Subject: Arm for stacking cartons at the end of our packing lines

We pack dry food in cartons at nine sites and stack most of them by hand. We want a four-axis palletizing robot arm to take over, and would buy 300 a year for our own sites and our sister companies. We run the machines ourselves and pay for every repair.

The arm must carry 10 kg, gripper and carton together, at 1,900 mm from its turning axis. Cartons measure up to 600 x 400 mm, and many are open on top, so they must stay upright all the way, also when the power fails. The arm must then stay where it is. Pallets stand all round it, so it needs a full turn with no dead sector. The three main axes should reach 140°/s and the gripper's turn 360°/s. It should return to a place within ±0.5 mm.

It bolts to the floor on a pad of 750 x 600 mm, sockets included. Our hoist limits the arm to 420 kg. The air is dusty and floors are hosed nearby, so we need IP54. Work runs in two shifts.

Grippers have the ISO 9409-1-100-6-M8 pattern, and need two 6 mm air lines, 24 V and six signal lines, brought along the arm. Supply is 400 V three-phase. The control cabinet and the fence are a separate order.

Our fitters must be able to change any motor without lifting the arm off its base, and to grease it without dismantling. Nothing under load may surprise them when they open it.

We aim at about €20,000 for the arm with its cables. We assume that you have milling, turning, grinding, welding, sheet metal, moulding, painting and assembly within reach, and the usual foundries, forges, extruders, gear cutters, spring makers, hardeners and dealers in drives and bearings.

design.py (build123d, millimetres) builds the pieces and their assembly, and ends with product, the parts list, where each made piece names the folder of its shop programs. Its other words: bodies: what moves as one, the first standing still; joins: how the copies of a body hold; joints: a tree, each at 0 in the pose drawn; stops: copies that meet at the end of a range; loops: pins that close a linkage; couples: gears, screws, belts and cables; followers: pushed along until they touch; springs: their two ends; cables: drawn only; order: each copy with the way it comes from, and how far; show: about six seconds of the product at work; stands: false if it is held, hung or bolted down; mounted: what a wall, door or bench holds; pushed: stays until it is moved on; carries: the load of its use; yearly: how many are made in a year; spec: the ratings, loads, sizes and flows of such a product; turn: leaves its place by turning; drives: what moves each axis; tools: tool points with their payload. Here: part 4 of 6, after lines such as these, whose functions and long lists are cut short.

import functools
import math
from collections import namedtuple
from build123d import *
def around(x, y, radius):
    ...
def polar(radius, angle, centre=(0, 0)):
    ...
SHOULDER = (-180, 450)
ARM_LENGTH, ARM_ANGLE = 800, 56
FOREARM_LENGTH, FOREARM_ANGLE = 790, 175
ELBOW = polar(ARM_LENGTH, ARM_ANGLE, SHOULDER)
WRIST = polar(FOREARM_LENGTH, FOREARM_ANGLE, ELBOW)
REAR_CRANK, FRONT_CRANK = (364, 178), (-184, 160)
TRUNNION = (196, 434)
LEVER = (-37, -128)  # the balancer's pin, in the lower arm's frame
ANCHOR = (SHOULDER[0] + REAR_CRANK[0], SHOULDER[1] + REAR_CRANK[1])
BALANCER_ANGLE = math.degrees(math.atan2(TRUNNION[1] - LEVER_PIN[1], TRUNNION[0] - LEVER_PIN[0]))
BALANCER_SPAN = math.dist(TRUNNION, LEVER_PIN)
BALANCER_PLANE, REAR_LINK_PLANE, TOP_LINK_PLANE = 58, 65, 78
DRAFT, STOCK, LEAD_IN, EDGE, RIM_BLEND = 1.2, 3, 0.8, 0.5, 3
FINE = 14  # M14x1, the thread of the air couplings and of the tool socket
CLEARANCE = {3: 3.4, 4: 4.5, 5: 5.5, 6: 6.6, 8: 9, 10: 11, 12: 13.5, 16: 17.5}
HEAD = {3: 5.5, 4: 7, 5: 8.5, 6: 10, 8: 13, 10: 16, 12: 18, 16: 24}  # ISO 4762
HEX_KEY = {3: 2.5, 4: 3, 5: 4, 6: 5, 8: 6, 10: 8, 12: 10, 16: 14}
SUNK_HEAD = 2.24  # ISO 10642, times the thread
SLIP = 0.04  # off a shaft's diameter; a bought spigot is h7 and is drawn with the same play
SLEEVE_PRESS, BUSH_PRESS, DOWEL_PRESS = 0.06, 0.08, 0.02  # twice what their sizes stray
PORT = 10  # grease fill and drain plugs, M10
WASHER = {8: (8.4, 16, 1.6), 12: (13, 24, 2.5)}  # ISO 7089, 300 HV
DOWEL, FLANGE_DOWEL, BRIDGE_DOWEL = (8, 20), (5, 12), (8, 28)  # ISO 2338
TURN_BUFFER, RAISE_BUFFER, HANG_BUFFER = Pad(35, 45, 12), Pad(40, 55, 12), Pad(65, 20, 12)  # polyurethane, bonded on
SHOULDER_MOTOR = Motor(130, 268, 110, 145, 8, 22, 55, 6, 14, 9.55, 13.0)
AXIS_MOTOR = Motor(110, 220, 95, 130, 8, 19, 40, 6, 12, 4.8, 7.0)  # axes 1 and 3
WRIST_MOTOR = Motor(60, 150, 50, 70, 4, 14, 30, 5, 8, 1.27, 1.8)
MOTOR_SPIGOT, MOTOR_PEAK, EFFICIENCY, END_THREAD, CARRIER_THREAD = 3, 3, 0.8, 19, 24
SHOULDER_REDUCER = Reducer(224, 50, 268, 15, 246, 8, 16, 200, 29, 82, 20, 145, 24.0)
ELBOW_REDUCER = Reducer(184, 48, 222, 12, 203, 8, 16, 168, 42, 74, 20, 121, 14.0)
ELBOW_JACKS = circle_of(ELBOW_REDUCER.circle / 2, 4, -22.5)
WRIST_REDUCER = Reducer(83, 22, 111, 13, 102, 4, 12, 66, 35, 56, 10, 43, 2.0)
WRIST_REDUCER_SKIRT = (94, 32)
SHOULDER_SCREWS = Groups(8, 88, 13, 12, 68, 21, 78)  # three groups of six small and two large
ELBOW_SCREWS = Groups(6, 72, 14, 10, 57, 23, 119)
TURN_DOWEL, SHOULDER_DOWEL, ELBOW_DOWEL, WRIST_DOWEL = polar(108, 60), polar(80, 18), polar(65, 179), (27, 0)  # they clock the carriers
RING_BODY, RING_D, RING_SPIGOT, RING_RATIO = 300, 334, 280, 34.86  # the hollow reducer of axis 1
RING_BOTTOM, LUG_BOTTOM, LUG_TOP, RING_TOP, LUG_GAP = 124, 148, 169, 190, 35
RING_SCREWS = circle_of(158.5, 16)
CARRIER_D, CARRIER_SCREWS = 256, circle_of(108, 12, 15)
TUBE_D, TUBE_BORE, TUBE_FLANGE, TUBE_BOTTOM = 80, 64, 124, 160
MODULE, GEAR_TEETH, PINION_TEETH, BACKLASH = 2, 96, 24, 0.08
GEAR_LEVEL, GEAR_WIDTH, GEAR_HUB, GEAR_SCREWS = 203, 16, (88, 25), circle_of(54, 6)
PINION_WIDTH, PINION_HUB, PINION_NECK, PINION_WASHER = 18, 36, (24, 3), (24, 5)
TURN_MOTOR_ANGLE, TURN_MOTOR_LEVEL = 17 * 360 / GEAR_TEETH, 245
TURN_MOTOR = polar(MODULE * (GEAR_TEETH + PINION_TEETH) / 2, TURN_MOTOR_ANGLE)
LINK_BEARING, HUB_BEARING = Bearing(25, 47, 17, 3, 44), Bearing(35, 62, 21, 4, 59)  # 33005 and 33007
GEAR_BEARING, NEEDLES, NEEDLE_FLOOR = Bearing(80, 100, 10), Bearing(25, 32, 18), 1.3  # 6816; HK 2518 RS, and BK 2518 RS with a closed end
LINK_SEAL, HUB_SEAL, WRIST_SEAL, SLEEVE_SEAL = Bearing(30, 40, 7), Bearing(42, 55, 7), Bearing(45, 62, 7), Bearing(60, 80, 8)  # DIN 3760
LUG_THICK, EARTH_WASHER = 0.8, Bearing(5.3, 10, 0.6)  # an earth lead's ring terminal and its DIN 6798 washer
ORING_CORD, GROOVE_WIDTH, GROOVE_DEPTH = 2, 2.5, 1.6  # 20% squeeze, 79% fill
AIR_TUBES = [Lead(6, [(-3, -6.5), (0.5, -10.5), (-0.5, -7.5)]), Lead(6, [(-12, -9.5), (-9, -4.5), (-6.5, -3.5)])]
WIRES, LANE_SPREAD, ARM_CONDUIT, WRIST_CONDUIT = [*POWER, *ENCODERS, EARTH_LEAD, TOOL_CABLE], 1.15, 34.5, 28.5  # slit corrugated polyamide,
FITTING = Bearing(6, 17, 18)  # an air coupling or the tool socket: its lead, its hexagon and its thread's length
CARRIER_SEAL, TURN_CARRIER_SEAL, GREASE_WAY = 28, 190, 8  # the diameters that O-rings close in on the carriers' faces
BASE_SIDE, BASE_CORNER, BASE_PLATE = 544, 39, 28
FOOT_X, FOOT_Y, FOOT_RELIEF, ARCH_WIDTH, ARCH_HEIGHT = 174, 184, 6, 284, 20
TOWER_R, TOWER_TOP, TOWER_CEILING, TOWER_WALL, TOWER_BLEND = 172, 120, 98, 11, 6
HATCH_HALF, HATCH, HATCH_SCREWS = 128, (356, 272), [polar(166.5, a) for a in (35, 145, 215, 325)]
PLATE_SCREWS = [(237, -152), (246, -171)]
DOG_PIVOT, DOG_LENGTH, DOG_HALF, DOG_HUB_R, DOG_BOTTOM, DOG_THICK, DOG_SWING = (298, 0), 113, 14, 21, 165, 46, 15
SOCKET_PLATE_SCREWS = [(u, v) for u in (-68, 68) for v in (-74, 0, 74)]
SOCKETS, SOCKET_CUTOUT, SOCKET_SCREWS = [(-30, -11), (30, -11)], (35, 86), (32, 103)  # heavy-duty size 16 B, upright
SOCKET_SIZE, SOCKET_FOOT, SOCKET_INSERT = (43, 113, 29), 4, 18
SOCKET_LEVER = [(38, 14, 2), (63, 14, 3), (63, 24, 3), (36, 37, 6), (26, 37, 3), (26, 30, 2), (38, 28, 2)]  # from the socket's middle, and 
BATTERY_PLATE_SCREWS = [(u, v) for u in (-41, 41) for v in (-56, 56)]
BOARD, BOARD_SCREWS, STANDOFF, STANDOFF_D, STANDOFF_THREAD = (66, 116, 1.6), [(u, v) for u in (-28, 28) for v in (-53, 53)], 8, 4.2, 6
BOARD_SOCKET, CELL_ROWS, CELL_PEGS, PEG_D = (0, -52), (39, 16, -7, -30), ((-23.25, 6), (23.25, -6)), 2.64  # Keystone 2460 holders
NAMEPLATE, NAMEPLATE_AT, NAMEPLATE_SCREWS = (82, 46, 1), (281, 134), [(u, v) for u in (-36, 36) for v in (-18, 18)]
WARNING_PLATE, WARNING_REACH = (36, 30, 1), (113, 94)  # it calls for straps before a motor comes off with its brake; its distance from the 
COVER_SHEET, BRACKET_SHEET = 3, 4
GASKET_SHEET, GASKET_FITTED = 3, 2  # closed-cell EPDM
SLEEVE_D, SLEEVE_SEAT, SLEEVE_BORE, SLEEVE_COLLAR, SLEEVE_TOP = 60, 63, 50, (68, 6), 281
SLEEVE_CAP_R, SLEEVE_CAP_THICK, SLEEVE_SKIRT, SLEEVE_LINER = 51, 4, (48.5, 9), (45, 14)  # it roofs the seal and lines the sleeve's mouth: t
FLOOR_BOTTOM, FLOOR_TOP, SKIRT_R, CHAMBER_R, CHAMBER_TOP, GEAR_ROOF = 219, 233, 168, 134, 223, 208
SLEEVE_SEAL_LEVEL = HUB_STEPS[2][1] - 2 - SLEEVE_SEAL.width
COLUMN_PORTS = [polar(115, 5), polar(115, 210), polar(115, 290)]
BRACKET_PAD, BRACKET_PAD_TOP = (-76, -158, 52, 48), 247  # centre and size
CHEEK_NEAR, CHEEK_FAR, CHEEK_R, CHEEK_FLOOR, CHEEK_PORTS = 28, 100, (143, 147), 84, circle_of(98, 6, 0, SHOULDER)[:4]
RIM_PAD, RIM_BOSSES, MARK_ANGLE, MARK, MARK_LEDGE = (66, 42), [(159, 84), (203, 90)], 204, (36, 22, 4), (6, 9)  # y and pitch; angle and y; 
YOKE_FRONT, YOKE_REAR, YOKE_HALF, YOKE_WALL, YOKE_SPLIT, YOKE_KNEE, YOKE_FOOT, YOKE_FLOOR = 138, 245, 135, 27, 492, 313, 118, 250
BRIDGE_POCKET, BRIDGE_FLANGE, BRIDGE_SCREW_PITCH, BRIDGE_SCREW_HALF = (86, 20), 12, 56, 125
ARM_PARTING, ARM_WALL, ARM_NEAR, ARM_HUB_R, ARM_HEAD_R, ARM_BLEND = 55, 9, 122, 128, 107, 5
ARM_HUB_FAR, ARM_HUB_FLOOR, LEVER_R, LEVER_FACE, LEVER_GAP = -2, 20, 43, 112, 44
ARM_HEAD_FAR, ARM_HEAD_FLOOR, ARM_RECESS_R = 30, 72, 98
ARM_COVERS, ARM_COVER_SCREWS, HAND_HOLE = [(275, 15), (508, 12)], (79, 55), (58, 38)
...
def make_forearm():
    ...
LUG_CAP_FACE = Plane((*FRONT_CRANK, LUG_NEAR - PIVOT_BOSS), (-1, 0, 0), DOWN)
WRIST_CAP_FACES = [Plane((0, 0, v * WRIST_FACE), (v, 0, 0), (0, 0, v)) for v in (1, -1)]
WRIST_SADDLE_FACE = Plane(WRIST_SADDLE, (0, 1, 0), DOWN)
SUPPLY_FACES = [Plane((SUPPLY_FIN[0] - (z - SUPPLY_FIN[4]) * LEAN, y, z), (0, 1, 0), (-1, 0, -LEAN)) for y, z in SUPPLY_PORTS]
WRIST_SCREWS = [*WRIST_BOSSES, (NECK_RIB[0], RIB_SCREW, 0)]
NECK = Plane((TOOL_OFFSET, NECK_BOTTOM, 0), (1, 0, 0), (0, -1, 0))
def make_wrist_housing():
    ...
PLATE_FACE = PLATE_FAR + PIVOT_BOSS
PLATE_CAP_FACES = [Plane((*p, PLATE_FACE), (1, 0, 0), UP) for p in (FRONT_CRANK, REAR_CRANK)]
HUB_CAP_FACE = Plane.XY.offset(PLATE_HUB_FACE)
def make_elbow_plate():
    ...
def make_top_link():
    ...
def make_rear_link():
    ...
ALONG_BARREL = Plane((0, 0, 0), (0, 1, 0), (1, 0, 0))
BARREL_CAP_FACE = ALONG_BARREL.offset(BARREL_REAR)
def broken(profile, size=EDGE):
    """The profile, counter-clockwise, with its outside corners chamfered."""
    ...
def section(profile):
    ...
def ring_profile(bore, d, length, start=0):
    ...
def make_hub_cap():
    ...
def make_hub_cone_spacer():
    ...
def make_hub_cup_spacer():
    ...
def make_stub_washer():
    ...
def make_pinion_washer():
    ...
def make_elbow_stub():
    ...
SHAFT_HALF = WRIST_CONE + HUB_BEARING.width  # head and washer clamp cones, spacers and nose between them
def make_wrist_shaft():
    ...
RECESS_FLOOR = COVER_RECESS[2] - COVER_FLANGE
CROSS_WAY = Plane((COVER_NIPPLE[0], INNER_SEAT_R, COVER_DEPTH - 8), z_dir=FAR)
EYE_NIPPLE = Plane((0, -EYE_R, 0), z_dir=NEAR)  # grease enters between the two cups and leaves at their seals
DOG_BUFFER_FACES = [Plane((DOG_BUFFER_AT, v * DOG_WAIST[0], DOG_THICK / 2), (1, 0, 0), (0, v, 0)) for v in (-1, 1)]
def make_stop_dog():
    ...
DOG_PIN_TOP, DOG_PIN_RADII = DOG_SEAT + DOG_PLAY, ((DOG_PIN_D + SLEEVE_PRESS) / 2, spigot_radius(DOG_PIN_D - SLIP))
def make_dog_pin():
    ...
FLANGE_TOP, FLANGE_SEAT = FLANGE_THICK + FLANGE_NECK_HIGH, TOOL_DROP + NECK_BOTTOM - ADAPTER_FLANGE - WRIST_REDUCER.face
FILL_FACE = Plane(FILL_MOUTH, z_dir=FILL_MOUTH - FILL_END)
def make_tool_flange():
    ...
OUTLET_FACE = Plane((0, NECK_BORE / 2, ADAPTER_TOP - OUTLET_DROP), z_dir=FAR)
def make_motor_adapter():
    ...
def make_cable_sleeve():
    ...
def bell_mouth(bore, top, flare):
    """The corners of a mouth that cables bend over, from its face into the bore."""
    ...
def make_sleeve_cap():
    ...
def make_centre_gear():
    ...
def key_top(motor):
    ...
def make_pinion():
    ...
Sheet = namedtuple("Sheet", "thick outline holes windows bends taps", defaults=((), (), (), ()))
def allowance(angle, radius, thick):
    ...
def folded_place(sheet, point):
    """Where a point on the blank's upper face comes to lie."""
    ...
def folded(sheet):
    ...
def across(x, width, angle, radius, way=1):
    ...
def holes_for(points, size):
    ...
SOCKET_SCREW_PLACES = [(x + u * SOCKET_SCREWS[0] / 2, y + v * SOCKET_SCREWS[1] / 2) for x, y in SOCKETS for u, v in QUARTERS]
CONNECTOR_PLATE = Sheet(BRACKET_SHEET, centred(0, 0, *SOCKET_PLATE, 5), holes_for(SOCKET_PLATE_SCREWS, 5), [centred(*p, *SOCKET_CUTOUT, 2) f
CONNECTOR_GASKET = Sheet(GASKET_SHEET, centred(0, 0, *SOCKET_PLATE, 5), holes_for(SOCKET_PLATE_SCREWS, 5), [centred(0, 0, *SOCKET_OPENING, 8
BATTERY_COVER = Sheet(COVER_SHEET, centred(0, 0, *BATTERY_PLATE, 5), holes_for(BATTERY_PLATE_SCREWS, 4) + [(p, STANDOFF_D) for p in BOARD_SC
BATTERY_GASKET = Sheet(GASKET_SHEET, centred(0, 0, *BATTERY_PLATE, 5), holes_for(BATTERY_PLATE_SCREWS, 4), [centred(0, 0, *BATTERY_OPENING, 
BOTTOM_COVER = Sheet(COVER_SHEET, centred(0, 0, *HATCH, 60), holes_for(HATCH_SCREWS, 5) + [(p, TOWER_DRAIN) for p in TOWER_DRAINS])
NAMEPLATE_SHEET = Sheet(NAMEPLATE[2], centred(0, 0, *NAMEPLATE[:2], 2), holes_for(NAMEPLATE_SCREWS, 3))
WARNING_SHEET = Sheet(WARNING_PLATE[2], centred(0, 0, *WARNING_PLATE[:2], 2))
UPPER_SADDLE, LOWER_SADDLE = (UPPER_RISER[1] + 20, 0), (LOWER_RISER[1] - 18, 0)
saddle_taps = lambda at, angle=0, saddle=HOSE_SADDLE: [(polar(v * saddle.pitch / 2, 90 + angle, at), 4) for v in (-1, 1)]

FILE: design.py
UPPER_COVER = Sheet(BRACKET_SHEET, oblong(-COVER_END, UPPER_RISER[1] + UPPER_FLANGE, -COVER_WIDTH / 2, COVER_WIDTH / 2, 6), holes_for(cover_screws((0, 0)), 5), (),
                    [across(UPPER_RISER[0], COVER_WIDTH, UPPER_ANGLE, BRACKET_BEND), across(UPPER_RISER[1], COVER_WIDTH, -UPPER_ANGLE, BRACKET_BEND)], saddle_taps(UPPER_SADDLE))
LOWER_COVER = Sheet(BRACKET_SHEET, oblong(LOWER_RISER[1] - LOWER_FLANGE, COVER_END, -COVER_WIDTH / 2, COVER_WIDTH / 2, 6), holes_for(cover_screws((0, 0)), 5), (),
                    [across(LOWER_RISER[0], COVER_WIDTH, LOWER_ANGLE, BRACKET_BEND, -1), across(LOWER_RISER[1], COVER_WIDTH, -LOWER_ANGLE, BRACKET_BEND, -1)], saddle_taps(LOWER_SADDLE))
STRIP = WIDE_SADDLE.length / 2
HARNESS_BRACKET = Sheet(BRACKET_SHEET, [(0, -STRIP, 6), (HARNESS_LENGTH, -STRIP, 6), (HARNESS_LENGTH, STRIP, 6), (HARNESS_FOOT[0], STRIP, 4), (*HARNESS_FOOT, 4), (0, HARNESS_FOOT[1], 6)], holes_for(HARNESS_SCREWS, 5), (),
                        [across(x, 2 * STRIP, way * HARNESS_ANGLE, BRACKET_BEND) for x, way in zip(HARNESS_BENDS, (1, -1))],
                        saddle_taps(RISER_CLAMP_AT, saddle=RISER_SADDLE) + saddle_taps(LOOP_CLAMP_AT, saddle=WIDE_SADDLE))


def saddle_blank(saddle):
    t, (r, high, pitch, length) = SADDLE_SHEET, saddle
    knee, arch, leg, toe = allowance(90, t, t), allowance(180, r, t), high - r - 2 * t, r + 2 * t
    crown = -toe + knee + leg + arch / 2
    heel = crown + arch / 2 + leg + knee
    return Sheet(t, oblong(-length / 2, heel + length / 2 - toe, -SADDLE_WIDTH / 2, SADDLE_WIDTH / 2, 4), holes_for([(-pitch / 2, 0), (heel + pitch / 2 - toe, 0)], 4), (),
                 [across(knee / 2 - toe, SADDLE_WIDTH, 90, t), across(crown, SADDLE_WIDTH, -180, r), across(heel - knee / 2, SADDLE_WIDTH, 90, t)])


def guide_blank():
    t = GUIDE_SHEET
    knee = allowance(90, t, t)
    first = GUIDE_FOOT - 2 * t + knee / 2
    second = first + knee + GUIDE_HIGH - 4 * t
    return Sheet(t, oblong(0, second + knee / 2 + GUIDE_REACH - 2 * t, -GUIDE_WIDTH / 2, GUIDE_WIDTH / 2, 3), holes_for([(v, u) for u, v in GUIDE_SCREWS], 5), (),
                 [across(first, GUIDE_WIDTH, 90, t), across(second, GUIDE_WIDTH, -90, t)])


def shelf_blank():
    t, (x0, x1), edge = BRACKET_SHEET, SHELF_LEG, SHELF_OUTLINE[0][1]
    knee = allowance(90, BRACKET_BEND, t)
    line = BRACKET_BEND - PLATE_FACE - knee / 2
    down = lambda height: line - knee / 2 - (SHELF_LEVEL - BRACKET_BEND - height)
    a, b = (Vector(p) for p in SHELF_FRONT)
    out = (b - a).normalized().rotate(Axis.Z, 90)
    lip = [(*tuple(p + out * reach)[:2], 3) for p, reach in ((b, -10), (b, SHELF_LIP[0]), (a, SHELF_LIP[0]), (a, -10))]
    corners = [*SHELF_OUTLINE, *lip, (x0 - 70, edge, 30), (x0, edge, 1), (x0, down(SHELF_DROP), 8), (x1, down(SHELF_DROP), 8), (x1, edge, 1)]
    return Sheet(t, corners, holes_for([(x, down(y)) for x, y in SHELF_SCREWS], 5), (), [Bend((x1, line), (x0, line), -90, BRACKET_BEND), Bend(*SHELF_FRONT, -SHELF_LIP[1], BRACKET_BEND)],
                 [tap for x, y, angle in SHELF_SADDLES for tap in saddle_taps((x, y), angle)])


def make_connector_plate():
    return folded(CONNECTOR_PLATE)


def make_connector_gasket():
    return folded(CONNECTOR_GASKET)


def make_battery_cover():
    return folded(BATTERY_COVER)


def make_battery_gasket():
    return folded(BATTERY_GASKET)


def make_bottom_cover():
    return folded(BOTTOM_COVER)


def make_nameplate():
    return folded(NAMEPLATE_SHEET)


def make_warning_plate():
    return folded(WARNING_SHEET)


def make_upper_cover():
    return folded(UPPER_COVER)


def make_lower_cover():
    return folded(LOWER_COVER)


def make_saddle():
    return folded(saddle_blank(HOSE_SADDLE))


def make_harness_saddle():
    return folded(saddle_blank(WIDE_SADDLE))


def make_riser_saddle():
    return folded(saddle_blank(RISER_SADDLE))


def make_harness_bracket():
    return folded(HARNESS_BRACKET)


def make_hose_guide():
    return folded(guide_blank())


def make_elbow_shelf():
    return folded(shelf_blank())


def make_battery_board():
    with BuildPart() as board:
        with BuildSketch():
            Rectangle(*BOARD[:2])
            with Locations(*BOARD_SCREWS):
                Circle(1.6, mode=Mode.SUBTRACT)
            with Locations(*((x, row + y) for row in CELL_ROWS for x, y in CELL_PEGS)):
                Circle(PEG_D / 2, mode=Mode.SUBTRACT)
        extrude(amount=BOARD[2])
    return board.part


# ======== Bought parts, modelled simply
def hex_socket(size, top, depth):
    with BuildSketch(Plane.XY.offset(top - depth)) as socket:
        RegularPolygon(size / 2, 6, major_radius=False)
    extrude(socket.sketch, depth, UP, mode=Mode.SUBTRACT)


@functools.cache
def make_screw(size, length):
    """ISO 4762."""
    r, head = size / 2, HEAD[size] / 2
    with BuildPart() as screw:
        revolve(section([(0, -length), (r - 0.5, -length), (r, 0.5 - length), (r, 0), (head, 0), (head, 0.9 * size), (head - 0.1 * size, size), (0, size)]), Axis.Z)
        hex_socket(HEX_KEY[size], size, 0.55 * size)
    return screw.part


@functools.cache
def make_sunk_screw(size, length):
    """ISO 10642."""
    r, head = size / 2, round(SUNK_HEAD * size, 1) / 2
    with BuildPart() as screw:
        revolve(section([(0, -length), (r - 0.5, -length), (r, 0.5 - length), (r, r - head), (head, 0), (0, 0)]), Axis.Z)
        hex_socket(HEX_KEY[size] - 1, 0, 0.4 * size)
    return screw.part


@functools.cache
def make_set_screw(size, length):
    """ISO 4026."""
    with BuildPart() as screw:
        revolve(section([(0, -length), (size / 2 - 0.6, -length), (size / 2, 0.6 - length), (size / 2, 0), (0, 0)]), Axis.Z)
        hex_socket(size / 2, 0, 0.39 * length)
    return screw.part


@functools.cache
def make_pin(d, length, start=0):
    with BuildPart() as pin:
        revolve(section(broken([(0, start), (d / 2, start), (d / 2, start + length), (0, start + length)], 0.6)), Axis.Z)
    return pin.part


@functools.cache
def make_ring(bore, d, length):
    with BuildPart() as ring:
        revolve(section(ring_profile(bore, d, length) if d - bore > 3 else [(bore / 2, 0), (d / 2, 0), (d / 2, length), (bore / 2, length)]), Axis.Z)
    return ring.part


@functools.cache
def make_bearing_ring(bearing, outer):
    """One ring of a bearing; a tapered roller's cone has its back at z = 0 and carries the rollers with their cage."""
    r0, r1, w = bearing.bore / 2, bearing.d / 2, bearing.width
    mid, rise, gap, cup = (r0 + r1) / 2, (r1 - r0) / 8, 0.03 * outer, bearing.short
    rib = [(mid + 2 * rise + gap, cup)] if outer else [(mid - rise, 0), (mid + 2 * rise, 1)]
    race = [*rib, (mid + 2 * rise + gap, cup + 2), (mid + gap, w)] if cup else [(mid + gap, 0), (mid + rise + gap, w / 2), (mid + gap, w)]
    seat = [(r1 - 0.8, w), (r1, w - 0.8), (r1, cup + 0.5), (r1 - 0.5, cup)] if outer else [(r0 + 1, w), (r0, w - 1), (r0, 1), (r0 + 1, 0)]
    with BuildPart() as ring:
        revolve(section(race + seat), Axis.Z)
    return ring.part


@functools.cache
def make_closed_cup():
    r, bore, w = NEEDLES.d / 2, NEEDLES.bore / 2, NEEDLES.width
    with BuildPart() as cup:
        revolve(section(broken([(0, 0), (r, 0), (r, w), (bore, w), (bore, NEEDLE_FLOOR), (0, NEEDLE_FLOOR)])), Axis.Z)
    return cup.part


@functools.cache
def make_lip_seal(seal):
    r0, r1, w = seal.bore / 2, seal.d / 2, seal.width
    with BuildPart() as ring:
        revolve(section([(r0 + 1, w), (r1 - 0.5, w), (r1, w - 0.5), (r1, 0.5), (r1 - 0.5, 0), (r1 - 1.5, 0), (r1 - 1.5, w - 2), (r0 + 2, w - 2), (r0 + 1.5, 1), (r0, 1), (r0, 2.5)]), Axis.Z)
    return ring.part


@functools.cache
def make_oring(pilot):
    with BuildPart() as ring:
        Torus((oring_bore(pilot) + ORING_CORD) / 2, ORING_CORD / 2)
    return ring.part


def lanes(bundle, leads=(*WIRES, *AIR_TUBES)):
    return [(lead.d, lead.places[bundle]) for lead in leads if bundle < len(lead.places)]


def spread(lane):
    return tuple(LANE_SPREAD * v for v in lane)


def make_grommet(size, holes):
    """A slit plug with a lip and a hole for each lead: it goes round them, and squeezes them as it is pushed into its hole."""
    r, length = size[0] / 2, size[1]
    with BuildPart() as grommet:
        revolve(section([(0, -GROMMET_LIP), (r + GROMMET_LIP, -GROMMET_LIP), (r + GROMMET_LIP, 0), (r, 0), (r, length - 3), (r - 2, length), (0, length)]), Axis.Z)
        for d, place in holes:
            bore_out([place], d, -GROMMET_LIP, length)
    return grommet.part


def through_saddle(saddle):
    """The middle of a saddle's opening; z runs along the leads."""
    return Plane((0, 0, saddle.high / 2), (1, 0, 0), (0, 1, 0))


def make_insert(saddle, bundle):
    """A slit block with a hole for each lead: the saddle squeezes it on them, and its lips cover the saddle's edges."""
    arch = lambda grow: [(-saddle.radius - grow, 0, 1), (saddle.radius + grow, 0, 1), around(0, saddle.high - saddle.radius, saddle.radius + grow)]
    half, reach = SADDLE_WIDTH / 2, SADDLE_WIDTH / 2 + INSERT_LIP
    with BuildPart() as insert:
        add([slab(arch(INSERT_SQUEEZE), -half, half, on=SIDE), slab(arch(INSERT_LIP), half, reach, on=SIDE), slab(arch(INSERT_LIP), -reach, -half, on=SIDE)])
        add([drum(*place, d / 2, -reach, reach, on=through_saddle(saddle)) for d, place in lanes(bundle)], mode=Mode.SUBTRACT)
    return insert.part


def make_fitting(mouth):
    """A push-in air coupling or an M12 socket, screwed into a wall up to its hexagon."""
    lead, across, length = FITTING[:3]
    with BuildPart() as fitting:
        revolve(section([(lead / 2, -length), (FINE / 2 - 0.8, -length), (FINE / 2, 0.8 - length), (FINE / 2, 0), (FINE / 2, 12), (mouth / 2, 12), (mouth / 2, 2), (2, 2), (2, 12 - length), (lead / 2, 12 - length)]), Axis.Z)
        with BuildSketch():
            RegularPolygon(across / 2, 6, major_radius=False)
            Circle(FINE / 2 - 1, mode=Mode.SUBTRACT)
        extrude(amount=5)
    return fitting.part


def make_sleeve_bush():
    (bore, length), r = SLEEVE_LINER, SLEEVE_BORE / 2
    with BuildPart() as bush:
        revolve(section([(bore / 2, -length), (r - LEAD_IN, -length), (r, 2 - length), (r, 0), (r + 4, 0), (r + 4, 3), *bell_mouth(bore, 3, 4)]), Axis.Z)
    return bush.part


@functools.cache
def make_standoff():
    with BuildPart() as standoff:
        Cylinder(STANDOFF_D / 2, STANDOFF, align=FOOT)
        with Locations((0, 0, STANDOFF - STANDOFF_THREAD)):
            Cylinder(1.5, STANDOFF_THREAD, align=FOOT, mode=Mode.SUBTRACT)
    return standoff.part


@functools.cache
def make_earth_lug():
    """DIN 46234, 5 - 2.5."""
    with BuildPart() as lug:
        with BuildSketch():
            Circle(5)
            Rectangle(16, 4.5, align=(Align.MIN, Align.CENTER))
            Circle(2.65, mode=Mode.SUBTRACT)
        extrude(amount=LUG_THICK)
        with Locations((13.5, 0, 0)):
            Box(5, 4.5, 4, align=FOOT)
    return lug.part

def motor_notch(motor):
    """Half the width of a motor's body between its corner notches, which take a socket on an extension."""
    return motor.circle / 2 / math.sqrt(2) - HEAD[motor.screw] / 2 - 0.4 * motor.screw


def motor_levels(motor):
    """Inside a servo motor, back from its flange: the ends of the winding, the brake and the encoder."""
    return [-round(f * motor.length) for f in (0.12, 0.58, 0.66, 0.8, 0.84, 0.95)]


def plug_places(motor):
    """The mouths of the power and the encoder socket, on the motor's +x side."""
    return [(motor.frame / 2 + motor.frame // 6, 0, -round(f * motor.length)) for f in (0.7, 0.88)]


@functools.cache
def make_motor_housing(motor):
    half, notch, (front, back, *_, end) = motor.frame / 2, motor_notch(motor), motor_levels(motor)
    with BuildPart() as housing:
        with BuildSketch():
            Rectangle(motor.frame, motor.frame)
            Circle(motor.circle / 2 + motor.screw + 1, mode=Mode.INTERSECT)
            with Locations(*motor_screws(motor)):
                Circle(CLEARANCE[motor.screw] / 2, mode=Mode.SUBTRACT)
        extrude(amount=-motor.flange)
        with BuildSketch(Plane.XY.offset(-motor.flange)):
            RectangleRounded(motor.frame, 2 * notch, 1.5)
            RectangleRounded(2 * notch, motor.frame, 1.5)
        extrude(amount=motor.flange - motor.length)
        add(spun(broken([(0, 0), (spigot_radius(motor.pilot), 0), (spigot_radius(motor.pilot), MOTOR_SPIGOT), (0, MOTOR_SPIGOT)])[2:] + [(0, 0), (spigot_radius(motor.pilot), 0)]))
        for (x, _, z), d in zip(plug_places(motor), (0.24 * motor.frame, 0.17 * motor.frame)):
            add(drum(0, 0, round(d) / 2, half - 2, x, on=Plane((0, 0, z), z_dir=(1, 0, 0))))
        journal, room, gap = motor.shaft / 2 + 3.03, notch - 3, 0.26 * motor.frame
        add(spun([(0, MOTOR_SPIGOT + 1), (journal, MOTOR_SPIGOT + 1), (journal, front + 2), (gap + 0.5, front + 2), (gap + 0.5, back - 2), (journal, back - 2),
                  (journal, motor_levels(motor)[2]), (room, motor_levels(motor)[2]), (room, end), (0, end)]), mode=Mode.SUBTRACT)
    return housing.part


def key_place(motor):
    """The middle of the key's underside, and its length."""
    length = round(0.35 * motor.shaft_length) * 2
    return Pos(key_top(motor) - motor.key, 0, motor.shaft_length - 3 - length / 2), length


def end_screw(motor):
    return 6 if motor.shaft > 15 else 5


@functools.cache
def make_motor_rotor(motor):
    (front, back, *_, end), r, journal, (place, length) = motor_levels(motor), (motor.shaft - SLIP / 2) / 2, motor.shaft / 2 + 3, key_place(motor)
    with BuildPart() as rotor:
        revolve(section([(0, end + 3), (journal, end + 3), (journal, back), (0.26 * motor.frame, back), (0.26 * motor.frame, front), (journal, front), (journal, MOTOR_SPIGOT), (r, MOTOR_SPIGOT),
                         (r, motor.shaft_length - 0.8), (r - 0.8, motor.shaft_length), (0, motor.shaft_length)]), Axis.Z)
        with Locations(place):
            Box(motor.key, motor.key, length, align=(Align.MIN, Align.CENTER, Align.CENTER), mode=Mode.SUBTRACT)
        with Locations((0, 0, motor.shaft_length - END_THREAD)):
            Cylinder(end_screw(motor) / 2, END_THREAD, align=FOOT, mode=Mode.SUBTRACT)
    return rotor.part


@functools.cache
def make_motor_ring(motor, which):
    """The spring brake (0) or the absolute encoder (1) round the rear of the shaft."""
    top, bottom = motor_levels(motor)[2 + 2 * which:4 + 2 * which]
    room = motor_notch(motor) - 3
    with BuildPart() as ring:
        revolve(section(ring_profile(motor.shaft + 6.5, 2 * room * (1 - 0.25 * which), top - bottom, bottom)), Axis.Z)
    return ring.part


@functools.cache
def make_key(motor):
    with BuildPart() as key:
        Box(motor.key, motor.key, key_place(motor)[1], align=(Align.MIN, Align.CENTER, Align.CENTER))
    return key.part


def main_bearing(r, z):
    return [(r, z - 6), (r + 3, z - 3), (r + 3, z + 3), (r, z + 6)]


def bore_out(points, d, z0, z1):
    add([drum(*p, d / 2, z0, z1) for p in points], mode=Mode.SUBTRACT)


def make_reducer_case(reducer, skirt=None, jacks=()):
    r, body, flange = spigot_radius(reducer.carrier) + SLIP, spigot_radius(reducer.body), reducer.flange / 2
    nose = [(skirt[0] / 2, reducer.thick), (skirt[0] / 2, skirt[1]), (r, skirt[1])] if skirt else [(r, reducer.thick)]
    with BuildPart() as case:
        revolve(section(broken([(r, -reducer.depth), (body, -reducer.depth), (body, 0), (flange, 0), (flange, reducer.thick), *nose, *main_bearing(r, 0)[::-1]])), Axis.Z)
        machine([groove((0, 0, 0), DOWN, reducer.body)])
        bore_out([*case_screws(reducer), *jacks], CLEARANCE[reducer.screw], 0, reducer.thick)
    return case.part


def input_levels(reducer, motor):
    """The input gear's mouth, the end of the motor's shaft in it, and the radii of its hub and its shank."""
    return 8 - reducer.motor, motor.shaft_length - reducer.motor, motor.shaft / 2 + 6, motor.shaft / 2 + 1


def carrier_screws(reducer):
    groups = {SHOULDER_REDUCER: SHOULDER_SCREWS, ELBOW_REDUCER: ELBOW_SCREWS}.get(reducer)
    return list(zip((groups.small, groups.large), screw_groups(groups))) if groups else [(6, FLANGE_SCREWS)]


def make_reducer_carrier(reducer, motor, dowel_at, dowel=DOWEL, ways=(), way_d=GREASE_WAY, way_seal=CARRIER_SEAL, press=0):
    r, (_, tip, hub, shank) = spigot_radius(reducer.carrier), input_levels(reducer, motor)
    step = max(tip + 6.5, 4 - reducer.depth)
    with BuildPart() as carrier:
        revolve(section(broken([(hub + 0.5, 2 - reducer.depth), (r, 2 - reducer.depth), *main_bearing(r, 0), (r, reducer.face), (shank + 0.05, reducer.face), (shank + 0.05, step), (hub + 0.5, step)])), Axis.Z)
        for size, points in carrier_screws(reducer):
            bore_out(points, size, reducer.face - CARRIER_THREAD, reducer.face)
        bore_out([dowel_at], dowel[0] - press, reducer.face - dowel[1] / 2 - 2, reducer.face)
        machine([groove((0, 0, reducer.face), UP, CARRIER_SEAL), *(groove((*p, reducer.face), UP, way_seal) for p in ways), *(Hole((*p, reducer.face), UP, way_d, reducer.face + reducer.depth) for p in ways)])
    return carrier.part


def make_input_gear(reducer, motor):
    mouth, tip, hub, shank = input_levels(reducer, motor)
    hole = CLEARANCE[end_screw(motor)] / 2
    with BuildPart() as gear:
        revolve(section([(motor.shaft / 2 + EDGE, mouth), (hub, mouth), (hub, tip + 6), (shank, tip + 6), (shank, reducer.nose), (hole, reducer.nose), (hole, tip), (motor.shaft / 2, tip), (motor.shaft / 2, mouth + EDGE)]), Axis.Z)
        with Locations((0, 0, mouth)):
            Box(key_top(motor) + 0.3, motor.key, tip - mouth, align=(Align.MIN, Align.CENTER, Align.MIN), mode=Mode.SUBTRACT)
    return gear.part


CARRIER_BOTTOM, CARRIER_TOP = TOWER_TOP - 3, RING_TOP + 2


def make_ring_case():
    r, spigot = spigot_radius(CARRIER_D) + SLIP, spigot_radius(RING_SPIGOT)
    with BuildPart() as gap:
        add(slab(oblong(-LUG_GAP / 2, LUG_GAP / 2, RING_BOTTOM, LUG_TOP, 6), CARRIER_D / 2, RING_D, on=Plane.YZ))
        Cylinder(RING_BODY / 2, RING_TOP, align=FOOT, mode=Mode.SUBTRACT)
    with BuildPart() as case:
        revolve(section(broken([(r, RING_BOTTOM), (RING_BODY / 2, RING_BOTTOM), (RING_BODY / 2, LUG_BOTTOM), (RING_D / 2, LUG_BOTTOM), (RING_D / 2, RING_TOP), (spigot, RING_TOP), (spigot, RING_TOP + 6), (r, RING_TOP + 6),
                                *main_bearing(r, LUG_BOTTOM)[::-1]], 1)), Axis.Z)
        with PolarLocations(0, len(RING_SCREWS), 180 / len(RING_SCREWS)):
            add(gap.part, mode=Mode.SUBTRACT)
        bore_out(RING_SCREWS, HEAD[10] + 2, RING_BOTTOM, LUG_BOTTOM)
        machine([groove((0, 0, RING_TOP), UP, RING_SPIGOT)])
        bore_out(RING_SCREWS, CLEARANCE[10], LUG_BOTTOM, RING_TOP)
    return case.part


def make_ring_carrier():
    r, bore = spigot_radius(CARRIER_D), TUBE_D / 2 + 0.03
    with BuildPart() as carrier:
        revolve(section(broken([(TUBE_BORE / 2, CARRIER_BOTTOM), (r, CARRIER_BOTTOM), *main_bearing(r, LUG_BOTTOM), (r, CARRIER_TOP), (bore, CARRIER_TOP), (bore, TUBE_BOTTOM), (TUBE_BORE / 2, TUBE_BOTTOM)])), Axis.Z)
        bore_out(CARRIER_SCREWS, 10, CARRIER_BOTTOM, CARRIER_BOTTOM + CARRIER_THREAD)
        bore_out([DRAIN], GREASE_WAY, CARRIER_BOTTOM, CARRIER_TOP)
        bore_out([TURN_DOWEL], DOWEL[0] - DOWEL_PRESS, CARRIER_BOTTOM, CARRIER_BOTTOM + DOWEL[1] / 2 + 2)
        machine([groove((0, 0, CARRIER_BOTTOM), DOWN, TURN_CARRIER_SEAL)])
    return carrier.part


def make_input_tube():
    top = GEAR_LEVEL + GEAR_HUB[1] + GEAR_BEARING.width
    with BuildPart() as tube:
        revolve(section(broken([(TUBE_BORE / 2, TUBE_BOTTOM), (TUBE_D / 2, TUBE_BOTTOM), (TUBE_D / 2, CARRIER_TOP + 1), (TUBE_FLANGE / 2, CARRIER_TOP + 1), (TUBE_FLANGE / 2, GEAR_LEVEL),
                                (spigot_radius(TUBE_D), GEAR_LEVEL), (spigot_radius(TUBE_D), top - 1), (TUBE_BORE / 2, top - 1)])), Axis.Z)
        bore_out(GEAR_SCREWS, 6, CARRIER_TOP + 1, GEAR_LEVEL)
    return tube.part


def make_socket():
    width, length, high = SOCKET_SIZE
    with BuildPart() as socket:
        with BuildSketch():
            RectangleRounded(width, length, 4)
            with GridLocations(*SOCKET_SCREWS, 2, 2):
                Circle(CLEARANCE[4] / 2, mode=Mode.SUBTRACT)
        extrude(amount=SOCKET_FOOT)
        with BuildSketch():
            RectangleRounded(width, length - 20, 4)
        extrude(amount=high)
        with BuildSketch():
            RectangleRounded(SOCKET_CUTOUT[0] - 1, SOCKET_CUTOUT[1] - 1, 2)
        extrude(amount=-SOCKET_INSERT)
        with BuildSketch(Plane.XY.offset(high)):
            RectangleRounded(SOCKET_CUTOUT[0], SOCKET_CUTOUT[1], 2)
        extrude(amount=-12, mode=Mode.SUBTRACT)
        add([slab([(v * y, z, r) for y, z, r in SOCKET_LEVER], *sorted((u * (width / 2 - 0.5), u * (width / 2 + 3))), on=Plane.YZ) for u, v in QUARTERS])  # the cheeks of two locking levers
    return socket.part


@functools.cache
def make_buffer(size):
    r, stud = size.d / 2, size.screw / 2
    with BuildPart() as buffer:
        revolve(section([(0, -size.stud), (stud, -size.stud), (stud, 0), (r, 0), (r, size.high - 3), (r - 3, size.high), (0, size.high)]), Axis.Z)
    return buffer.part


@functools.cache
def make_pad(size):
    with BuildPart() as pad:
        Box(*size, align=FOOT)
    return pad.part


def make_nipple_extension():
    across, length = NIPPLE_EXTENSION
    with BuildPart() as extension:
        with BuildSketch():
            RegularPolygon(across / 2, 6, major_radius=False)
        extrude(amount=length)
        Cylinder(3, 6, align=(Align.CENTER, Align.CENTER, Align.MAX))
        bore_out([(0, 0)], 6, length - 8, length)
        bore_out([(0, 0)], 3, -6, length)
    return extension.part


@functools.cache
def make_grease_nipple():
    with BuildPart() as nipple:
        revolve(section([(0, -5), (3, -5), (3, 0), (2, 0), (2, 5), (3.2, 6.5), (2.2, 9), (0, 9)]), Axis.Z)
        with BuildSketch():
            RegularPolygon(3.5, 6, major_radius=False)
        extrude(amount=3)
    return nipple.part


# ======== Where everything stands
WORLD, FLIP = Location(), Rot(180, 0, 0)


def side(point, angle=0, s=0):
    """A place in the side plane, s toward the near side."""
    return SIDE.location * Location((*point, s), (0, 0, angle))


def at(frame, z=0, point=(0, 0), angle=0):
    return frame * Pos(*point, z) * Rot(0, 0, angle)


def xyz(frame, z=0, point=(0, 0)):
    return [round(v, 3) for v in at(frame, z, point).position]


def facing(frame, sign=1):
    return [round(sign * v, 5) + 0.0 for v in Plane(frame).z_dir]


ARM, FOREARM, PLATE, HAND = side(SHOULDER, ARM_ANGLE), side(ELBOW, FOREARM_ANGLE), side(ELBOW), side(WRIST)
TOP_LINK, REAR_LINK = at(PLATE, TOP_LINK_PLANE, FRONT_CRANK, FOREARM_ANGLE), side(ANCHOR, ARM_ANGLE, REAR_LINK_PLANE)
BARREL = side(TRUNNION, BALANCER_ANGLE, BALANCER_PLANE)
BALANCER, EYE = BARREL * ALONG_BARREL.location, at(BARREL, 0, (-BALANCER_SPAN, 0))
ROD_FOOT, BARREL_CAP, LEVER_CAP = at(BALANCER, ROD_START - BALANCER_SPAN), BARREL * BARREL_CAP_FACE.location, at(ARM, LEVER_FACE, LEVER)
TRUNNIONS, WRIST_CAPS, HUB = [f.location for f in TRUNNION_FACES], [HAND * f.location for f in WRIST_CAP_FACES], PLATE * HUB_CAP_FACE.location
PIVOTS = [ANCHOR_CAP_FACE.location, HAND * LUG_CAP_FACE.location, *(PLATE * f.location for f in PLATE_CAP_FACES)]
PIVOT_BODIES = [("column", "rear link"), ("wrist", "top link"), ("plate", "top link"), ("plate", "rear link")]  # housing and link
PIVOT_STEP, PIVOT_EYE, HUB_STEP = PIVOT_LIP - PIVOT_BOSS, -PIVOT_BOSS - PIVOT_GAP, PLATE_FAR + PIVOT_LIP
PIVOT_BEARINGS = [place for p in PIVOTS for place in (at(p, PIVOT_STEP), at(p, -LINK_CONE) * FLIP)]
HUB_BEARINGS = [at(PLATE, HUB_STEP), at(HUB, -HUB_CONE) * FLIP, *(at(HAND * turn, WRIST_CONE) for turn in (WORLD, FLIP))]
PIVOT_MIDDLES, HUB_MIDDLE = [at(p, PIVOT_STEP + LINK_BEARING.width) for p in PIVOTS], at(PLATE, HUB_STEP + HUB_BEARING.width)
COVER, DOG = at(BALANCER, BARREL_FRONT), at(WORLD, DOG_BOTTOM, DOG_PIVOT, 180)
PIN_WASHERS = [*((link, at(p, PIVOT_EYE - 2 * EYE_HALF) * FLIP) for (_, link), p in zip(PIVOT_BODIES, PIVOTS)), ("base", at(DOG, DOG_PIN_TOP))]
GLAND_SEAT = at(COVER, RECESS_FLOOR) * FLIP * Rot(0, 0, 180)
NIPPLE_SEAT = at(COVER, RECESS_FLOOR, COVER_NIPPLE) * FLIP
NIPPLES = [*(("column", at(f, TRUNNION_FLANGE[1])) for f in TRUNNIONS), ("rod", EYE * EYE_NIPPLE.location), ("barrel", at(NIPPLE_SEAT, NIPPLE_EXTENSION[1]))]
PINION = at(WORLD, GEAR_LEVEL - 1, TURN_MOTOR, TURN_MOTOR_ANGLE + 180 / PINION_TEETH)
SHOULDER_CASE, ELBOW_CASE, WRIST_CASE = side(SHOULDER, 0, -CHEEK_NEAR), at(FOREARM, FOREARM_FACE), HAND * NECK.offset(ADAPTER_FLANGE).location
SHOULDER_CARRIER, ELBOW_CARRIER, STUB = at(ARM, -CHEEK_NEAR), side(ELBOW, ARM_ANGLE, FOREARM_FACE), side(ELBOW, ARM_ANGLE, ARM_HEAD_FLOOR)
TOOL = at(WRIST_CASE, WRIST_REDUCER.face + FLANGE_SEAT) * FLIP
MOTOR_1, ROTOR_1 = at(WORLD, TURN_MOTOR_LEVEL, TURN_MOTOR, TURN_MOTOR_ANGLE) * FLIP, at(PINION, TURN_MOTOR_LEVEL - GEAR_LEVEL + 1) * FLIP
MOTOR_2, MOTOR_3, MOTOR_4 = at(SHOULDER_CASE, -SHOULDER_REDUCER.motor), at(ELBOW_CASE, -ELBOW_REDUCER.motor), at(WRIST_CASE, -WRIST_REDUCER.motor, angle=-90)
INPUT_2, INPUT_3, INPUT_4 = at(MOTOR_2, SHOULDER_REDUCER.motor), at(MOTOR_3, ELBOW_REDUCER.motor), at(MOTOR_4, WRIST_REDUCER.motor)
CONNECTORS, BATTERIES = at(SOCKET_FACE.location, GASKET_FITTED + BRACKET_SHEET), at(BATTERY_FACE.location, GASKET_FITTED + COVER_SHEET)
BATTERY_BOARD = at(BATTERIES, -STANDOFF, angle=180) * FLIP
COVERS, SHELF = [at(ARM, ARM_NEAR, p) for p in ARM_COVERS], Pos(ELBOW[0], 0, ELBOW[1] + SHELF_LEVEL)
SADDLES = [("lower arm", at(COVERS[0] * folded_place(LOWER_COVER, LOWER_SADDLE), angle=90)), ("lower arm", at(COVERS[1] * folded_place(UPPER_COVER, UPPER_SADDLE), angle=90)),
           *(("plate", at(SHELF, BRACKET_SHEET, (x, y), 90 + angle)) for x, y, angle in SHELF_SADDLES)]  # for the gripper's hose
RISER_CLAMP, LOOP_CLAMP = (at(HARNESS_FACE.location * folded_place(HARNESS_BRACKET, p), angle=-90) for p in (RISER_CLAMP_AT, LOOP_CLAMP_AT))
FOREARM_CLAMP, WRIST_CLAMP = FOREARM * FOREARM_SADDLE_FACE.location, HAND * WRIST_SADDLE_FACE.location
ENTRIES = [*(("lower arm", ARM * f.location) for f in ARM_ENTRY_FACES), *(("forearm", FOREARM * f.location) for f in FOREARM_ENTRY_FACES)]
GROMMETS = [place * FLIP for _, place in ENTRIES]
*AIR_OUTLETS, TOOL_SOCKET = (HAND * f.location for f in SUPPLY_FACES)
COUPLINGS = [*(("base", f.location) for f in AIR_FACES), *(("wrist", place) for place in AIR_OUTLETS)]
EARTHS = [("base", BASE_EARTH_FACE.location), ("lower arm", ARM * ARM_EARTH_FACE.location)]
WARNINGS = [("column", Plane((SHOULDER[0], CHEEK_FAR, SHOULDER[1] + WARNING_REACH[0]), (-1, 0, 0), FAR).location),
            ("forearm", FOREARM * Plane((-WARNING_REACH[1], 0, forearm_face(0, -1)), (1, 0, 0), DOWN).location)]  # on the castings, so that they stay when a motor is changed
DOWELS = [("base", at(WORLD, CARRIER_BOTTOM, TURN_DOWEL)), ("lower arm", at(SHOULDER_CARRIER, SHOULDER_REDUCER.face, SHOULDER_DOWEL)), ("lower arm", at(ELBOW_CARRIER, ELBOW_REDUCER.face, ELBOW_DOWEL))]
SMALL_WASHERS, LARGE_WASHERS = ([("lower arm", at(ARM, ARM_HUB_FLOOR, p)) for p in points] for points in screw_groups(SHOULDER_SCREWS))
O_RING_SEAT = GROOVE_DEPTH / 2
CARRIER_RINGS = [*(at(SHOULDER_CARRIER, SHOULDER_REDUCER.face - O_RING_SEAT, p) for p in ((0, 0), ARM_PLUG)), at(ELBOW_CARRIER, ELBOW_REDUCER.face - O_RING_SEAT), at(WRIST_CASE, WRIST_REDUCER.face - O_RING_SEAT)]


def on(body, frame, points=((0, 0),), z=0, turn=WORLD):
    return [(body, at(frame, z, p) * turn) for p in points]


CAPS = [*((housing, p, LINK_CAP) for (housing, _), p in zip(PIVOT_BODIES, PIVOTS)), ("barrel", BARREL_CAP, LINK_CAP), ("plate", HUB, HUB_CAP), *(("wrist", f, WRIST_CAP) for f in WRIST_CAPS)]
Screws = namedtuple("Screws", "standard size length seats")
CAP_HEAD, SUNK, SET = "ISO4762", "ISO10642", "ISO4026"
SCREWS = {  # cap heads are of class 12.9 and sunk heads of 10.9; all but the earth screws are set with thread locker, which also seals those in through holes
    "Carrier screw": Screws(CAP_HEAD, 10, 35, on("base", WORLD, CARRIER_SCREWS, TOWER_CEILING, FLIP)),
    "Ring screw": Screws(CAP_HEAD, 10, 60, on("column", WORLD, RING_SCREWS, LUG_BOTTOM, FLIP)),
    "Gear screw": Screws(SUNK, 6, 25, on("centre gear", WORLD, GEAR_SCREWS, GEAR_LEVEL + GEAR_WIDTH)),
    "Pinion screw": Screws(SUNK, 6, 20, on("turn rotor", PINION, z=-PINION_WASHER[1], turn=FLIP)),
    "Axis motor screw": Screws(CAP_HEAD, 8, 25, [s for body, m in (("column", MOTOR_1), ("forearm", MOTOR_3)) for s in on(body, m, motor_screws(AXIS_MOTOR), -AXIS_MOTOR.flange, FLIP)]),
    "Shoulder motor screw": Screws(CAP_HEAD, 8, 30, on("column", MOTOR_2, motor_screws(SHOULDER_MOTOR), -SHOULDER_MOTOR.flange, FLIP)),
    "Wrist motor screw": Screws(CAP_HEAD, 4, 16, on("wrist", MOTOR_4, motor_screws(WRIST_MOTOR), -WRIST_MOTOR.flange, FLIP)),
    "Reducer screw": Screws(CAP_HEAD, 8, 30, on("column", SHOULDER_CASE, case_screws(SHOULDER_REDUCER), SHOULDER_REDUCER.thick) + on("forearm", ELBOW_CASE, case_screws(ELBOW_REDUCER), ELBOW_REDUCER.thick)),
    "Wrist reducer screw": Screws(CAP_HEAD, 4, 25, on("wrist", WRIST_CASE, case_screws(WRIST_REDUCER), WRIST_REDUCER.thick)),
    "Shoulder input screw": Screws(CAP_HEAD, 6, 60, on("shoulder rotor", INPUT_2, z=SHOULDER_REDUCER.nose)),
    "Elbow input screw": Screws(CAP_HEAD, 6, 70, on("elbow rotor", INPUT_3, z=ELBOW_REDUCER.nose)),
    "Wrist input screw": Screws(CAP_HEAD, 5, 45, on("wrist rotor", INPUT_4, z=WRIST_REDUCER.nose)),

    "Small shoulder screw": Screws(CAP_HEAD, SHOULDER_SCREWS.small, 35, on("lower arm", ARM, screw_groups(SHOULDER_SCREWS)[0], ARM_HUB_FLOOR + WASHER[SHOULDER_SCREWS.small][2])),
    "Large shoulder screw": Screws(CAP_HEAD, SHOULDER_SCREWS.large, 40, on("lower arm", ARM, screw_groups(SHOULDER_SCREWS)[1], ARM_HUB_FLOOR + WASHER[SHOULDER_SCREWS.large][2])),
    "Small elbow screw": Screws(CAP_HEAD, ELBOW_SCREWS.small, 45, on("lower arm", STUB, screw_groups(ELBOW_SCREWS)[0], STUB_FLANGE)),
    "Large elbow screw": Screws(CAP_HEAD, ELBOW_SCREWS.large, 50, on("lower arm", STUB, screw_groups(ELBOW_SCREWS)[1], STUB_FLANGE)),
    "Flange screw": Screws(SUNK, 6, 16, on("flange", TOOL, FLANGE_SCREWS, TOOL_PILOT[1], FLIP)),
    "Stub screw": Screws(SUNK, 10, 25, on("lower arm", HUB, z=STUB_WASHER[1] - HUB_CONE)),
    "Pin screw": Screws(SUNK, 8, 25, [(body, at(place, PIN_WASHER[1])) for body, place in PIN_WASHERS]),
    "Shaft screw": Screws(SUNK, 8, 25, on("forearm", HAND * FLIP, z=SHAFT_HALF + SHAFT_HEAD[1])),
    "Cap screw": Screws(CAP_HEAD, 4, 14, [s for body, frame, cap in CAPS for s in on(body, frame, cap.screws, CAP_THICK)]),
    "Cap plug": Screws(SET, 5, 5, [s for body, frame, cap in CAPS for s in on(body, frame, [cap.plug], CAP_THICK)]),
    "Trunnion screw": Screws(CAP_HEAD, 5, 16, [s for f in TRUNNIONS for s in on("column", f, TRUNNION_SCREWS, TRUNNION_FLANGE[1])]),
    "Lever screw": Screws(CAP_HEAD, 6, 20, on("lower arm", LEVER_CAP, LEVER_SCREWS, LEVER_FLANGE[1])),
    "Barrel screw": Screws(CAP_HEAD, 6, 25, on("barrel", BALANCER, COVER_SCREWS, BARREL_FRONT - COVER_FLANGE, FLIP)),  # their sockets are filled with steel-filled epoxy once the spring pack is in
    "Gland screw": Screws(CAP_HEAD, 4, 20, on("barrel", GLAND_SEAT, GLAND_SCREWS, GLAND[1])),
    "Jack plug": Screws(SET, JACK_THREAD, 12, on("barrel", BARREL_CAP, JACK_HOLES, -1)),
    "Piston screw": Screws(CAP_HEAD, ROD_THREAD, 40, on("rod", BALANCER, z=PISTON_SEAT)),  # its socket is filled too, before the cap closes the barrel's rear end
    "Bridge screw": Screws(CAP_HEAD, 8, 25, on("column", WORLD, BRIDGE_SCREWS, YOKE_SPLIT + BRIDGE_FLANGE)),
    "Wrist grease plug": Screws(SET, FILL_THREAD, 6, on("flange", TOOL * FILL_FACE.location, z=-1)),
    "Cover plug": Screws(SET, 5, 6, on("barrel", COVER * CROSS_WAY.location, z=-1)),
    "Grease plug": Screws(SET, PORT, 10, on("base", DRAIN_FACE.location, z=-1) + on("column", WORLD, COLUMN_PORTS, FLOOR_TOP) + on("column", SIDE.location, CHEEK_PORTS, -CHEEK_FAR, FLIP)
                          + on("lower arm", ARM, [ARM_PLUG], ARM_HUB_FLOOR + ARM_PLUG_BOSS[1]) + on("forearm", FOREARM, FOREARM_PORTS, forearm_face(0, -1), FLIP) + on("wrist", WRIST_CASE * FLIP * OUTLET_FACE.location, z=-0.5)),
    "Blanking screw": Screws(CAP_HEAD, 5, 6, on("column", RIM_PAD_FACE.location, RIM_PAD_SCREWS) + [("column", f.location) for f in RIM_BOSS_FACES] + on("base", WORLD, PLATE_SCREWS, BASE_PLATE)
                             + [("wrist", HAND * Plane(p, z_dir=(-1, 0, 0)).location) for p in WRIST_SCREWS]),
    "Neck plug": Screws(SET, 6, 6, on("wrist", HAND, [NECK_PLUG[:2]], NECK_PLUG[2])),
    "Cover screw": Screws(CAP_HEAD, 5, 12, on("base", CONNECTORS, SOCKET_PLATE_SCREWS) + [s for f in COVERS for s in on("lower arm", f, cover_screws((0, 0)), BRACKET_SHEET)]
                          + on("plate", PLATE, SHELF_SCREWS, PLATE_FACE + BRACKET_SHEET) + on("column", HARNESS_FACE.location, HARNESS_SCREWS, BRACKET_SHEET)),
    "Bottom screw": Screws(CAP_HEAD, 5, 12, on("base", WORLD, HATCH_SCREWS, ARCH_HEIGHT - COVER_SHEET, FLIP)),
    "Guide screw": Screws(CAP_HEAD, 5, 10, on("column", Pos(*GUIDE_AT, BRACKET_PAD_TOP), GUIDE_SCREWS, GUIDE_SHEET)),
    "Saddle screw": Screws(CAP_HEAD, 4, 6, [s for body, f in SADDLES for s in on(body, f, saddle_screws(HOSE_SADDLE), SADDLE_SHEET)]
                           + on("column", RISER_CLAMP, saddle_screws(RISER_SADDLE), SADDLE_SHEET) + on("column", LOOP_CLAMP, saddle_screws(WIDE_SADDLE), SADDLE_SHEET)),
    "Harness screw": Screws(CAP_HEAD, 4, 8, on("forearm", FOREARM_CLAMP, saddle_screws(WIDE_SADDLE), SADDLE_SHEET) + on("wrist", WRIST_CLAMP, saddle_screws(HOSE_SADDLE), SADDLE_SHEET)),
    "Grommet screw": Screws(CAP_HEAD, 4, 20, [s for body, f in ENTRIES for s in on(body, f, ENTRY_SCREWS, ENTRY_CAP.width)]),
    "Earth screw": Screws(CAP_HEAD, 5, 8, [s for body, f in EARTHS for s in on(body, f, z=LUG_THICK + EARTH_WASHER.width)]),
    "Mark screw": Screws(CAP_HEAD, 4, 12, on("column", MARK_FACE.location, MARK_SCREWS, MARK[2])),
    "Socket screw": Screws(CAP_HEAD, 4, 8, on("base", CONNECTORS, SOCKET_SCREW_PLACES, SOCKET_FOOT)),
    "Battery cover screw": Screws(CAP_HEAD, 4, 12, on("base", BATTERIES, BATTERY_PLATE_SCREWS)),
    "Board screw": Screws(CAP_HEAD, 3, 6, on("base", BATTERY_BOARD, BOARD_SCREWS, BOARD[2])),
    "Nameplate screw": Screws(CAP_HEAD, 3, 6, on("base", NAMEPLATE_FACE.location, NAMEPLATE_SCREWS, NAMEPLATE[2]))}


def screws(name):
    s = SCREWS[name]
    shape = {CAP_HEAD: make_screw, SUNK: make_sunk_screw, SET: make_set_screw}[s.standard](s.size, s.length)
    return [(place, shape) for _, place in s.seats]


if __name__ == "__main__":
    assembly = Compound(children=[
        WORLD * make_base(),  # Base-1
        WORLD * make_column(),  # Column-1
        WORLD * make_yoke_bridge(),  # Yoke bridge-1
        ARM * make_lower_arm(),  # Lower arm-1
        FOREARM * make_forearm(),  # Forearm-1
        HAND * make_wrist_housing(),  # Wrist housing-1
        PLATE * make_elbow_plate(),  # Elbow plate-1
        TOP_LINK * make_top_link(),  # Top link-1
        REAR_LINK * make_rear_link(),  # Rear link-1
        WORLD * make_ring_case(),  # Turn reducer case-1
        WORLD * make_ring_carrier(),  # Turn reducer carrier-1
        WORLD * make_input_tube(),  # Turn reducer input-1
        at(WORLD, RING_TOP - O_RING_SEAT) * make_oring(RING_SPIGOT),  # Turn O-ring-1
        at(WORLD, GEAR_LEVEL) * make_centre_gear(),  # Centre gear-1
        at(WORLD, GEAR_LEVEL + GEAR_HUB[1]) * make_bearing_ring(GEAR_BEARING, False),  # Gear bearing inner ring-1
        at(WORLD, GEAR_LEVEL + GEAR_HUB[1]) * make_bearing_ring(GEAR_BEARING, True),  # Gear bearing outer ring-1
        at(WORLD, TOWER_CEILING) * make_cable_sleeve(),  # Cable sleeve-1
        at(WORLD, SLEEVE_SEAL_LEVEL) * make_lip_seal(SLEEVE_SEAL),  # Sleeve seal-1
        at(WORLD, SLEEVE_TOP) * make_sleeve_cap(),  # Sleeve cap-1
        at(WORLD, TOWER_CEILING - SLEEVE_COLLAR[1]) * FLIP * make_sleeve_bush(),  # Sleeve bush-1
        PINION * make_pinion(),  # Pinion-1
        PINION * FLIP * make_pinion_washer(),  # Pinion washer-1
        DOG * make_stop_dog(),  # Stop dog-1
        DOG * make_dog_pin(),  # Dog pin-1
        *[DOG * face.location * make_pad(TURN_BUFFER) for face in DOG_BUFFER_FACES],  # Turn buffer
        *[place * make_motor_housing(AXIS_MOTOR) for place in (MOTOR_1, MOTOR_3)],  # Axis motor stator
        *[place * make_motor_rotor(AXIS_MOTOR) for place in (ROTOR_1, MOTOR_3)],  # Axis motor rotor
        *[place * make_motor_ring(AXIS_MOTOR, 0) for place in (MOTOR_1, MOTOR_3)],  # Axis motor brake
        *[place * make_motor_ring(AXIS_MOTOR, 1) for place in (MOTOR_1, MOTOR_3)],  # Axis motor encoder
        *[place * key_place(AXIS_MOTOR)[0] * make_key(AXIS_MOTOR) for place in (ROTOR_1, MOTOR_3)],  # Axis motor key
        MOTOR_2 * make_motor_housing(SHOULDER_MOTOR),  # Shoulder motor stator-1
        MOTOR_2 * make_motor_rotor(SHOULDER_MOTOR),  # Shoulder motor rotor-1
        MOTOR_2 * make_motor_ring(SHOULDER_MOTOR, 0),  # Shoulder motor brake-1
        MOTOR_2 * make_motor_ring(SHOULDER_MOTOR, 1),  # Shoulder motor encoder-1
        MOTOR_2 * key_place(SHOULDER_MOTOR)[0] * make_key(SHOULDER_MOTOR),  # Shoulder motor key-1
        MOTOR_4 * make_motor_housing(WRIST_MOTOR),  # Wrist motor stator-1
        MOTOR_4 * make_motor_rotor(WRIST_MOTOR),  # Wrist motor rotor-1
        MOTOR_4 * make_motor_ring(WRIST_MOTOR, 0),  # Wrist motor brake-1
        MOTOR_4 * make_motor_ring(WRIST_MOTOR, 1),  # Wrist motor encoder-1
        MOTOR_4 * key_place(WRIST_MOTOR)[0] * make_key(WRIST_MOTOR),  # Wrist motor key-1
        SHOULDER_CASE * make_reducer_case(SHOULDER_REDUCER),  # Shoulder reducer case-1
        SHOULDER_CARRIER * make_reducer_carrier(SHOULDER_REDUCER, SHOULDER_MOTOR, SHOULDER_DOWEL, ways=[ARM_PLUG], press=DOWEL_PRESS),  # Shoulder reducer carrier-1
        INPUT_2 * make_input_gear(SHOULDER_REDUCER, SHOULDER_MOTOR),  # Shoulder reducer input-1
        at(SHOULDER_CASE, O_RING_SEAT) * make_oring(SHOULDER_REDUCER.body),  # Shoulder O-ring-1
        ELBOW_CASE * make_reducer_case(ELBOW_REDUCER, jacks=ELBOW_JACKS),  # Elbow reducer case-1
        ELBOW_CARRIER * make_reducer_carrier(ELBOW_REDUCER, AXIS_MOTOR, ELBOW_DOWEL),  # Elbow reducer carrier-1
        INPUT_3 * make_input_gear(ELBOW_REDUCER, AXIS_MOTOR),  # Elbow reducer input-1
        at(ELBOW_CASE, O_RING_SEAT) * make_oring(ELBOW_REDUCER.body),  # Elbow O-ring-1
        WRIST_CASE * make_reducer_case(WRIST_REDUCER, WRIST_REDUCER_SKIRT),  # Wrist reducer case-1
        WRIST_CASE * make_reducer_carrier(WRIST_REDUCER, WRIST_MOTOR, WRIST_DOWEL, FLANGE_DOWEL, [polar(FILL_WAY[0], -FILL_WAY[1])], FILL_D, FILL_D),  # Wrist reducer carrier-1
        INPUT_4 * make_input_gear(WRIST_REDUCER, WRIST_MOTOR),  # Wrist reducer input-1
        at(WRIST_CASE, O_RING_SEAT) * make_oring(WRIST_REDUCER.body),  # Wrist O-ring-1
        at(WORLD, CARRIER_BOTTOM + O_RING_SEAT) * make_oring(TURN_CARRIER_SEAL),  # Turn carrier O-ring-1
        *[place * make_oring(CARRIER_SEAL) for place in CARRIER_RINGS],  # Carrier O-ring
        at(TOOL, FLANGE_SEAT + O_RING_SEAT, polar(*FILL_WAY)) * make_oring(FILL_D),  # Fill O-ring-1
        *[at(place, O_RING_SEAT) * make_oring(AXIS_MOTOR.pilot) for place in (MOTOR_1, MOTOR_3)],  # Axis motor O-ring
        at(MOTOR_2, O_RING_SEAT) * make_oring(SHOULDER_MOTOR.pilot),  # Shoulder motor O-ring-1
        at(MOTOR_4, O_RING_SEAT) * make_oring(WRIST_MOTOR.pilot),  # Wrist motor O-ring-1
        WRIST_CASE * FLIP * make_motor_adapter(),  # Motor adapter-1
        TOOL * make_tool_flange(),  # Tool flange-1
        at(TOOL, FLANGE_SEAT - FLANGE_DOWEL[1] / 2, WRIST_DOWEL) * make_pin(*FLANGE_DOWEL),  # Flange dowel-1
        *[at(place, -DOWEL[1] / 2) * make_pin(*DOWEL) for _, place in DOWELS],  # Carrier dowel
        *[place * make_ring(*WASHER[SHOULDER_SCREWS.small]) for _, place in SMALL_WASHERS],  # Small shoulder washer
        *[place * make_ring(*WASHER[SHOULDER_SCREWS.large]) for _, place in LARGE_WASHERS],  # Large shoulder washer
        STUB * make_elbow_stub(),  # Elbow stub-1
        at(HUB, -HUB_CONE) * make_stub_washer(),  # Stub washer-1
        at(PLATE, HUB_STEP - 1) * FLIP * make_lip_seal(HUB_SEAL),  # Hub seal-1
        HUB * make_hub_cap(),  # Hub cap-1
        *[place * make_bearing_ring(HUB_BEARING, False) for place in HUB_BEARINGS],  # Hub bearing cone
        *[place * make_bearing_ring(HUB_BEARING, True) for place in HUB_BEARINGS],  # Hub bearing cup
        HUB_MIDDLE * make_hub_cone_spacer(),  # Hub cone spacer-1
        HUB_MIDDLE * make_hub_cup_spacer(),  # Hub cup spacer-1
        HAND * make_wrist_shaft(),  # Wrist shaft-1
